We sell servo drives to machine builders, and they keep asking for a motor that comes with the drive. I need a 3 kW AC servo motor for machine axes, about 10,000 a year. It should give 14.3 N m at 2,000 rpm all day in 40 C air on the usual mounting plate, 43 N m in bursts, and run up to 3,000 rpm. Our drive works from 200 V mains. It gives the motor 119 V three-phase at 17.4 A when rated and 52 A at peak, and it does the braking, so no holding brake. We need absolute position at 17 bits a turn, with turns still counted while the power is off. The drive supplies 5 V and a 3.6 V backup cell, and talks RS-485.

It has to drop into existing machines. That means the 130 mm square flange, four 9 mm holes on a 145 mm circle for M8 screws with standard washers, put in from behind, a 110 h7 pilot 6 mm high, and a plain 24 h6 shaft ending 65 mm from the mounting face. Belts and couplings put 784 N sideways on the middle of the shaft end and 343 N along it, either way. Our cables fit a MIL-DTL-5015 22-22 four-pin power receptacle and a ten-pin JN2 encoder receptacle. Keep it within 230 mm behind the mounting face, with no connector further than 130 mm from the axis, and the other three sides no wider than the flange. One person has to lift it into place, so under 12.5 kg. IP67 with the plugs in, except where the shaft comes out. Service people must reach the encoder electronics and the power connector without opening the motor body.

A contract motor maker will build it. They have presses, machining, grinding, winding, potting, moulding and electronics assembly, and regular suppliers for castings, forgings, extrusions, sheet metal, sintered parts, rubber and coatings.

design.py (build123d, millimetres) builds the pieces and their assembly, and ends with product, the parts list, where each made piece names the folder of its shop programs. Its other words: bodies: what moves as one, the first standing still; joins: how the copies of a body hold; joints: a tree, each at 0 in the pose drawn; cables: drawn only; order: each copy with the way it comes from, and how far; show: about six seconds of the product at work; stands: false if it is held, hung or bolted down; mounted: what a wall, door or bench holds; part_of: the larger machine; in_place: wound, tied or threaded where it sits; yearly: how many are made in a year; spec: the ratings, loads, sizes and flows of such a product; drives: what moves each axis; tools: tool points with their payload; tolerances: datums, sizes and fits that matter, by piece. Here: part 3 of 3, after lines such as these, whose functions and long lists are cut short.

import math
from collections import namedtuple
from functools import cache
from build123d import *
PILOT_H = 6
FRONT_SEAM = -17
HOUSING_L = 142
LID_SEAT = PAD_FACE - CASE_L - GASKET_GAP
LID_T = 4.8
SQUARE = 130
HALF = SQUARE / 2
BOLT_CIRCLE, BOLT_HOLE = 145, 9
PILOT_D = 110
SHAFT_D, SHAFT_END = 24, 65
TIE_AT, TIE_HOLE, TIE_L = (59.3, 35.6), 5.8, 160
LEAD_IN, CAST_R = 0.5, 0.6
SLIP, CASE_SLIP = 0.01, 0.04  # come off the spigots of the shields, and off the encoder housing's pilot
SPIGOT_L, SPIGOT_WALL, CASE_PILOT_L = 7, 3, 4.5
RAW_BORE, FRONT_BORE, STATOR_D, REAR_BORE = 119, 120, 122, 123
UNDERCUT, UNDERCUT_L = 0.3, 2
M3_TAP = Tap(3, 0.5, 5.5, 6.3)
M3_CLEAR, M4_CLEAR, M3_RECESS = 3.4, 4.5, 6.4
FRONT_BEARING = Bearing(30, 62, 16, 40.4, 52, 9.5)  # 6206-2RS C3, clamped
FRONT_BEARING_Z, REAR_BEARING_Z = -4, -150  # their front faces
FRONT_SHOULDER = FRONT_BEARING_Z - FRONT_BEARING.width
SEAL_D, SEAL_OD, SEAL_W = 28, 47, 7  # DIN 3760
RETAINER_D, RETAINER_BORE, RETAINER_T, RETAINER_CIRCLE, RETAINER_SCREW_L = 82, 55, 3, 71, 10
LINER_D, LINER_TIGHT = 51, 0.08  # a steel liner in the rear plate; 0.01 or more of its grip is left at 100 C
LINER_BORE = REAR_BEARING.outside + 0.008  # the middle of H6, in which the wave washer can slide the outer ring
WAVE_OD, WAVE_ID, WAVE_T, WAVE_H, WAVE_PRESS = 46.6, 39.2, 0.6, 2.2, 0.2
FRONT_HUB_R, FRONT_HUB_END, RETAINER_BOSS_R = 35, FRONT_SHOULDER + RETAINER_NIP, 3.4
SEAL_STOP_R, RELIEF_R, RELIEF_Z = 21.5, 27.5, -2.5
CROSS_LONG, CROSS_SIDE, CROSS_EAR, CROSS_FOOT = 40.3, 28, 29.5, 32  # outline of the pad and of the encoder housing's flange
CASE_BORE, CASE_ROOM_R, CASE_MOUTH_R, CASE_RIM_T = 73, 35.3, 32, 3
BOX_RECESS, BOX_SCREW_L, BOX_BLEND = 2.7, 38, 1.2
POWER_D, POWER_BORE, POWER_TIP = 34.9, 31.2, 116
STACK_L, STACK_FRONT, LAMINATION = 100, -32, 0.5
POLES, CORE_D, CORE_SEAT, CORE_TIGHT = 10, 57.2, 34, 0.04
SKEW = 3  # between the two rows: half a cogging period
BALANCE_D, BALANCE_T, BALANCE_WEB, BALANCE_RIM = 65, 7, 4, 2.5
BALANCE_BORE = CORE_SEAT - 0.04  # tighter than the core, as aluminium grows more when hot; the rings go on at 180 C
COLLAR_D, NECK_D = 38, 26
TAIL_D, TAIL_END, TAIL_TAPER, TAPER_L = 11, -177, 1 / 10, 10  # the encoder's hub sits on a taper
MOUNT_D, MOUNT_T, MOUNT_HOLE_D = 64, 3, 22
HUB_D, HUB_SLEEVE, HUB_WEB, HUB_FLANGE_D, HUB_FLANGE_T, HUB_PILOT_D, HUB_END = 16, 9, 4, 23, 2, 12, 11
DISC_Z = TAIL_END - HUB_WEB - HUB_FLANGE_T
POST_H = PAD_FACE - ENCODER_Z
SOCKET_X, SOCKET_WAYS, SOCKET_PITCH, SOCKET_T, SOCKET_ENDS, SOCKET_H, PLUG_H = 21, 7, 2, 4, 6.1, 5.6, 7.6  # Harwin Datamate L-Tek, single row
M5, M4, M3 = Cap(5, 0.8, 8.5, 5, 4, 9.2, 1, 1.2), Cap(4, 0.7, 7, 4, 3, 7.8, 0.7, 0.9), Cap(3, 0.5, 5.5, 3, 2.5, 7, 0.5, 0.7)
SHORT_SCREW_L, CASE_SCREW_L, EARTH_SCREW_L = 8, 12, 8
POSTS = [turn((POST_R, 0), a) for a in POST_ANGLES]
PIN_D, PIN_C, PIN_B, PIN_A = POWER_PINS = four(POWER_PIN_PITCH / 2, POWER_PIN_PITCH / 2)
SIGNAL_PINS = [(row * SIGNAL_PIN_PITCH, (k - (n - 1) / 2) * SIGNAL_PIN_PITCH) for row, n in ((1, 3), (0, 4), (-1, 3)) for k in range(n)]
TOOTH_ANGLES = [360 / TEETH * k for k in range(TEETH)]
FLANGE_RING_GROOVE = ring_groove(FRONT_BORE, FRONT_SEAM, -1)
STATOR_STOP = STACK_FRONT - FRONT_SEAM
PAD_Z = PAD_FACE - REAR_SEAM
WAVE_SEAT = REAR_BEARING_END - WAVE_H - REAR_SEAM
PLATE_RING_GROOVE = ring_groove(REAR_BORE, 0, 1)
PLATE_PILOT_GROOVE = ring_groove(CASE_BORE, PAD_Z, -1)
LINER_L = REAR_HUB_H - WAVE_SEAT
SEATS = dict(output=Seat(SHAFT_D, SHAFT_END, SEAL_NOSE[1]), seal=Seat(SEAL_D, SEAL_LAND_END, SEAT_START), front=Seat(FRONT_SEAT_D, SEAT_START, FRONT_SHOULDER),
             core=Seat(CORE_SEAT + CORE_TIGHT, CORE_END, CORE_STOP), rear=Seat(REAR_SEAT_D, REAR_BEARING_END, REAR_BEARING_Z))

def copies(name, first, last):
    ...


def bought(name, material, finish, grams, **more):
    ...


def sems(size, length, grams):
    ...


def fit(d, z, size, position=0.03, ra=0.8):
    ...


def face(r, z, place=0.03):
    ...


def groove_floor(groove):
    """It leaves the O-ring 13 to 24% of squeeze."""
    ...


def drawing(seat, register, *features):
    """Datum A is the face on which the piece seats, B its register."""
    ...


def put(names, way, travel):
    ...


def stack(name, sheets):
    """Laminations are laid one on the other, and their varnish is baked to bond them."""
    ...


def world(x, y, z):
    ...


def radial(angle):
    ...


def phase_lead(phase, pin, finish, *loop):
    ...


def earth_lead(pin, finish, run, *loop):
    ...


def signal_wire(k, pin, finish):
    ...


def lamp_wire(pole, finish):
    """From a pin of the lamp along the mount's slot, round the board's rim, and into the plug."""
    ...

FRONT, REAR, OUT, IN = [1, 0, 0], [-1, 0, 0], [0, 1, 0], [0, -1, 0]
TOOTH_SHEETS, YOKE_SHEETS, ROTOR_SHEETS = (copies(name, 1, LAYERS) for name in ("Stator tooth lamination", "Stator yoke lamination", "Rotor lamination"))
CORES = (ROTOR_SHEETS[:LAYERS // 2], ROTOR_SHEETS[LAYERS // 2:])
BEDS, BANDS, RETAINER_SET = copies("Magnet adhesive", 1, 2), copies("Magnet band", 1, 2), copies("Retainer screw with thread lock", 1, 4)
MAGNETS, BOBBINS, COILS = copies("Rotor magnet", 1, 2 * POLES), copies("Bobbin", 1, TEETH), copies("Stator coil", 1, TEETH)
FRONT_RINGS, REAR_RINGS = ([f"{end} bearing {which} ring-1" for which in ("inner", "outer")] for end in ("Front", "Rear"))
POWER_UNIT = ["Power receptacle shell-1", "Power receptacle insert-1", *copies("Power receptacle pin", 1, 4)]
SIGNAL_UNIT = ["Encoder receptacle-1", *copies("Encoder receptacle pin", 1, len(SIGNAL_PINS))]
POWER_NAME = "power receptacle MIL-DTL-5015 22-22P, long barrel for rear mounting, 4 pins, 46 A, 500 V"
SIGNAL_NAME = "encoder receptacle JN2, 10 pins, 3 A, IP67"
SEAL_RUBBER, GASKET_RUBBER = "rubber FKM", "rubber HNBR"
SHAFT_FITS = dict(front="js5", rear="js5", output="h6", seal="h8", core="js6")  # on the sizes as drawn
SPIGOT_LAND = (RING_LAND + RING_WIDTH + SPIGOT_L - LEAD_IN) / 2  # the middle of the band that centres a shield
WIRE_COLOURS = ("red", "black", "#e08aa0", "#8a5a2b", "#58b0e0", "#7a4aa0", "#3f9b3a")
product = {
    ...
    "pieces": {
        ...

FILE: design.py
        "Encoder receptacle": bought(SIGNAL_NAME, "PBT-GF30", "black plastic", 4),
        "Encoder receptacle pin": bought(SIGNAL_NAME, "brass", "gold", 0.07),
        "Encoder receptacle gasket": bought("panel gasket for JN2 receptacle, HNBR 0.5", GASKET_RUBBER, "black rubber", 0.2),
        "Power receptacle shell": bought(POWER_NAME, "aluminium", "#3a3c42 paint", 20),
        "Power receptacle insert": bought(POWER_NAME, "bakelite", "black plastic", 12),
        "Power receptacle pin": bought(POWER_NAME, "brass", "silver", 2.6),
        "Power receptacle gasket": bought("panel gasket for shell size 22, HNBR 0.5", GASKET_RUBBER, "black rubber", 0.4),
        "Earth lug": bought("bare ring terminal 2.5 mm2, M4", "copper, tinned", "tin", 1.2),
        "Tie screw": sems(M5, TIE_L, 27),
        "Encoder housing screw": sems(M4, CASE_SCREW_L, 2.7),
        "Earth screw": sems(M4, EARTH_SCREW_L, 2.3),
        "Board screw": sems(M3, SHORT_SCREW_L, 1),
        "Retainer screw with thread lock": {"bought": f"ISO10642 M3x{RETAINER_SCREW_L}"},
        "Hub screw with thread lock": {"bought": f"ISO4762 M4x{CASE_SCREW_L}"},
        "Pan screw": {"bought": f"ISO7045 M3x{SHORT_SCREW_L}", "finish": "#4a4a4c zinc steel"},  # precoated with thread lock
        "Box screw": bought(f"pan head screw JIS B 1111, 3 x {BOX_SCREW_L}, precoated with thread lock", "steel", "#4a4a4c zinc steel", 2,
                            threads=[{"male": True, "d": M3_TAP.d, "pitch": M3_TAP.pitch, "from": [0, 0, 0], "to": [0, 0, -BOX_SCREW_L]}]),
    },
    "bodies": {
        "stator": ["Housing-1"],
        "rotor": ["Shaft-1", "Core key-1", *ROTOR_SHEETS, *BEDS, *MAGNETS, *BANDS, *copies("Balance ring", 1, 2), FRONT_RINGS[0], REAR_RINGS[0], "Shaft circlip-1",
                  "Encoder hub-1", "Encoder disc-1", "Turn counter magnet-1", "Hub screw with thread lock-1"],
    },
    "joins": [
        *([a, b, "glue"] for sheets in (TOOTH_SHEETS, YOKE_SHEETS, *CORES) for a, b in zip(sheets, sheets[1:])),  # bonding varnish
        *([tooth, yoke, "press"] for tooth, yoke in zip(TOOTH_SHEETS, YOKE_SHEETS)),  # shrunk on
        *([sheet, "Housing-1", "press"] for sheet in YOKE_SHEETS[round(UNDERCUT_L / LAMINATION):]),  # shrunk in; the first lie over the relief
        ["Stator dowel-1", "Housing-1", "press"],
        ["Bearing liner-1", "Rear plate-1", "press"],
        *([piece, "Stator resin-1", "glue"] for piece in ("Housing-1", "Connection board-1", *BOBBINS)),
        *([bobbin, TOOTH_SHEETS[0], "glue"] for bobbin in BOBBINS),
        *([coil, bobbin, "linked"] for coil, bobbin in zip(COILS, BOBBINS)),
        *([coil, "Connection board-1", "solder"] for coil in COILS),
        *([piece, "Shaft-1", "press"] for piece in (*ROTOR_SHEETS, *copies("Balance ring", 1, 2), "Core key-1", FRONT_RINGS[0], REAR_RINGS[0])),
        *([sheet, bed, "glue"] for core, bed in zip(CORES, BEDS) for sheet in core[1:-1]),
        *([magnet, BEDS[k // POLES], "glue"] for k, magnet in enumerate(MAGNETS)),
        *([magnet, BANDS[k // POLES], "glue"] for k, magnet in enumerate(MAGNETS)),  # the band's own resin
        ["Shaft circlip-1", "Shaft-1", "snap"],
        ["Oil seal-1", "Front flange-1", "press"],
        ["Encoder disc-1", "Encoder hub-1", "glue"],
        ["Turn counter magnet-1", "Encoder hub-1", "glue"],
        ["Encoder lamp-1", "Lamp cup-1", "glue"],
        ["Lamp cup-1", "Encoder mount-1", "glue"],
        *([f"{name} socket-1", "Encoder board-1", "solder"] for name in ("Harness", "Lamp")),
        *([f"{name} plug-1", f"{name} socket-1", "press"] for name in ("Harness", "Lamp")),  # its own latch holds it, which is not drawn
    ],
    "joints": [{"name": "shaft", "type": "hinge", "on": "stator", "moves": "rotor", "at": world(0, 0, 0), "axis": FRONT}],
    "drives": [{"joint": "shaft", "by": [COILS[0], MAGNETS[0]], "rated": 14.3, "peak": 43, "speed": 3000 * 6, "brake": False}],
    "tools": [{"on": "Shaft-1", "at": world(0, 0, SHAFT_END / 2), "payload_kg": 80}],
    # Power: 119 V three-phase, 17.4 A rated and 52 A peak, from the servo drive, which has the fuses, brakes, guards against overload and takes the stop button.
    #   Receptacle pins A, B, C -> three FEP leads of 2.5 mm2 -> connection board -> four coils in series a phase -> star point. Pin D -> earth lug on the housing.
    # Encoder: 5 V 0.1 A from the drive, and 3.6 V 50 uA from its backup cell.
    #   Receptacle -> seven FEP wires (5 V, 0 V, cell +, cell -, data +, data -, shield) -> plug on the encoder board; the lamp's two wires plug into that board too.
    "cables": [
        # The leads lie in loops: the power box swings open on them, for soldering and for changing the receptacle.
        phase_lead("U", PIN_A, "red plastic", (87, 12, -151), (73, 19, -122)),
        phase_lead("V", PIN_B, "white plastic", (75, -24, -113), (73, -6, -104)),
        phase_lead("W", PIN_C, "black plastic", (75, 24, -113), (73, 6, -104)),
        earth_lead(PIN_D, "#3f9b3a plastic", 25, (73, -19, -155), (67, 29, -143)),
        *(signal_wire(k, pin, f"{colour} plastic") for k, (pin, colour) in enumerate(zip(sorted(SIGNAL_PINS[:SOCKET_WAYS], key=lambda p: p[1]), WIRE_COLOURS))),
        *(lamp_wire(pole, f"{colour} plastic") for pole, colour in zip((-1, 1), WIRE_COLOURS)),  # red, from the anode, goes to pin 1
    ],
    "order": [
        stack("teeth", TOOTH_SHEETS),
        stack("yoke", YOKE_SHEETS),
        *({"group": f"pole {k + 1}", "steps": [{"put": [bobbin]}, {"put": [coil], "in_place": "wound"}]} for k, (bobbin, coil) in enumerate(zip(BOBBINS, COILS))),
        {"group": "wound stator", "steps": [{"put": ["@teeth"]}, *(put(f"@pole {k + 1}", radial(a), 25) for k, a in enumerate(TOOTH_ANGLES)), put("@yoke", FRONT, 110), put("Connection board-1", REAR, 10)]},
        stack("front core", CORES[0]),
        stack("rear core", CORES[1]),
        {"group": "magnet rotor", "steps": [
            {"put": ["Shaft-1"]}, put("Balance ring-1", REAR, 150), put("Core key-1", OUT, 10), put("@front core", REAR, 145), put("@rear core", REAR, 95), put("Balance ring-2", REAR, 45),
            *({"put": [bed], "in_place": "poured"} for bed in BEDS),
            *(put(magnet, radial(360 / POLES * k + (SKEW if k < POLES else -SKEW) / 2), 6) for k, magnet in enumerate(MAGNETS)),
            *({"put": [band], "in_place": "wound"} for band in BANDS), put(REAR_RINGS, REAR, 30)]},
        {"group": "drive end", "steps": [
            {"put": ["Front flange-1"]}, put(FRONT_RINGS, REAR, 25), put("Bearing retainer-1", REAR, 8), put(RETAINER_SET, REAR, 14), put("Front O-ring-1", REAR, 10),
            put("@magnet rotor", REAR, 95), put("Shaft circlip-1", FRONT, 72), put("Oil seal-1", FRONT, 70)]},
        {"group": "rear end", "steps": [{"put": ["Rear plate-1"]}, put("Bearing liner-1", FRONT, 20), put("Wave washer-1", FRONT, 20), put("Rear O-ring-1", FRONT, 12), put("Encoder O-ring-1", REAR, 6)]},
        {"group": "lamp mount", "steps": [{"put": ["Encoder mount-1"]}, put("Lamp cup-1", REAR, 15), put("Encoder lamp-1", REAR, 15)]},
        {"group": "reader", "steps": [{"put": ["Encoder board-1"]}, put(["Harness socket-1", "Lamp socket-1"], REAR, 5)]},
        {"group": "encoder case", "steps": [{"put": ["Encoder housing-1"]}, put("Encoder receptacle gasket-1", OUT, 5), put(SIGNAL_UNIT, OUT, 12), put(copies("Pan screw", 4, 7), OUT, 12)]},
        {"group": "terminal box", "steps": [{"put": ["Power box-1"]}, put("Power receptacle gasket-1", IN, 32), put(POWER_UNIT, IN, 55), put(copies("Pan screw", 12, 15), IN, 38)]},
        {"put": ["Housing-1"]},
        put("Stator dowel-1", OUT, 10),
        put("@wound stator", REAR, 140),  # into the hot housing; its leads trail behind, and go out through their slot once it has cooled
        {"put": ["Stator resin-1"], "in_place": "poured"},
        put("@drive end", FRONT, 165),
        put("@rear end", REAR, 35),
        put(copies("Tie screw", 1, 4), REAR, 165),
        put("Earth lug-1", OUT, 8),
        put("Earth screw-1", OUT, 10),
        put("Box gasket-1", OUT, 10),
        put("@terminal box", OUT, 12),  # the leads are soldered first, with the box swung open
        put(copies("Box screw", 1, 4), OUT, 45),
        put("@lamp mount", REAR, 10),
        put(copies("Pan screw", 1, 3), REAR, 22),
        put("Encoder hub-1", REAR, 20),
        put("Hub screw with thread lock-1", REAR, 22),
        put("Encoder disc-1", REAR, 8),  # the shaft is turned under a camera, the tracks are nudged to 0.003 of its axis, and light cures the glue
        put("Turn counter magnet-1", REAR, 8),
        put("@reader", REAR, 8),
        put(copies("Board screw", 1, 3), REAR, 12),
        put("Lamp plug-1", REAR, 8),
        put("@encoder case", REAR, 25),
        put(copies("Encoder housing screw", 1, 4), REAR, 40),
        put("Harness plug-1", REAR, 16),
        put("Lid gasket-1", REAR, 5),
        put("Encoder lid-1", REAR, 8),
        put(copies("Pan screw", 8, 11), REAR, 12),
    ],

    # The places of faces along the axis set the encoder's gap. Both tapers are gauged from the shaft's end, to 0.03 along the axis.
    "tolerances": {
        "Front flange": drawing([PILOT_D / 2 + 2, 0, 0], fit(PILOT_D, PILOT_H / 2, "h7"), fit(FRONT_BEARING.outside, FRONT_SHOULDER / 2, "H6"), fit(SEAL_OD, PILOT_H / 3, "H8"),
                                fit(FRONT_BORE - SLIP, FRONT_SEAM - SPIGOT_LAND, "js6"), groove_floor(FLANGE_RING_GROOVE),
                                face(HALF - 2, FRONT_SEAM), face(RELIEF_R + 1, FRONT_BEARING_Z), face(FRONT_HUB_R - 2, FRONT_HUB_END)),
        "Housing": drawing([HALF - 2, 0, 0], fit(STATOR_D, STATOR_STOP - STACK_L / 2, "H7"), fit(FRONT_BORE, STATOR_STOP / 2, "H7"), fit(REAR_BORE, SPIGOT_LAND - HOUSING_L, "H7"), face(HALF - 2, -HOUSING_L, 0.05)),
        "Rear plate": drawing([HALF - 2, 0, 0], fit(REAR_BORE - SLIP, SPIGOT_LAND, "js6"), fit(LINER_D, 0, "H6"), fit(MOUNT_D, PAD_Z - CASE_PILOT_L / 2, "H7"),
                              fit(CASE_BORE - CASE_SLIP, PAD_Z - CASE_PILOT_L + 2 * LEAD_IN, "h7"), groove_floor(PLATE_RING_GROOVE), groove_floor(PLATE_PILOT_GROOVE),
                              face(CROSS_LONG - 1.5, PAD_Z, 0.05), face(MOUNT_HOLE_D, PAD_Z), face(WAVE_ID / 2, WAVE_SEAT, 0.1)),
        "Bearing liner": drawing([LINER_D / 2 - 1, 0, 0], fit(LINER_D + LINER_TIGHT, LINER_L / 2, "js6"), fit(LINER_BORE, LINER_L / 2, "JS6")),
        "Balance ring": drawing([CORE_D / 2 - 2, 0, 0], fit(BALANCE_BORE, BALANCE_WEB / 2, "JS7")),
        "Encoder housing": drawing([CROSS_LONG - 1.5, 0, 0], fit(CASE_BORE, -CASE_PILOT_L / 2, "H8")),
        "Encoder mount": {"general": "ISO 2768-mK", "datums": [[MOUNT_HOLE_D, 0, 0]], "features": [{"at": [x + M3_CLEAR / 2 + 0.5, y, -POST_H], "place": 0.03} for x, y in POSTS]},
        "Encoder hub": {"general": "ISO 2768-fH", "datums": [[HUB_D / 2 - 1, 0, HUB_SLEEVE]], "features": [face(HUB_D / 2, DISC_Z - TAIL_END)]},
        "Shaft": drawing([COLLAR_D / 2 - 2, 0, FRONT_SHOULDER], *(fit(SEATS[name].d, (SEATS[name].start + SEATS[name].end) / 2, size, 0.02, 0.4) for name, size in SHAFT_FITS.items()),
                         face(TAIL_D / 2 - 1, TAIL_END, 0.05), face(NECK_D / 2 - 1, REAR_BEARING_Z, 0.1)),
    },
    "show": [{"move": {"shaft": 90}, "seconds": 0.7}, {"move": {"shaft": 180}, "seconds": 0.7}, {"move": {"shaft": 1080}, "seconds": 2.4, "steady": True}, {"move": {"shaft": 0}, "seconds": 2.2}],
    "spec": {
        "size": [SHAFT_END - LID_SEAT + LID_T, HALF + POWER_TIP, SQUARE], "grams": 11000, "volts": 119, "watts": 3000, "ip": 67, "rpm": 3000,  # IP67 with both plugs mated, the shaft's exit excepted
        "mates": [["Front flange-1", f"PCD {BOLT_CIRCLE}"]],
        "loads": [{"on": "Shaft-1", "newtons": 784, "way": [0, 0, -1], "at": world(0, 0, SHAFT_END / 2)}, {"on": "Shaft-1", "newtons": 343, "way": REAR, "at": world(0, 0, SHAFT_END)}],
    },
}
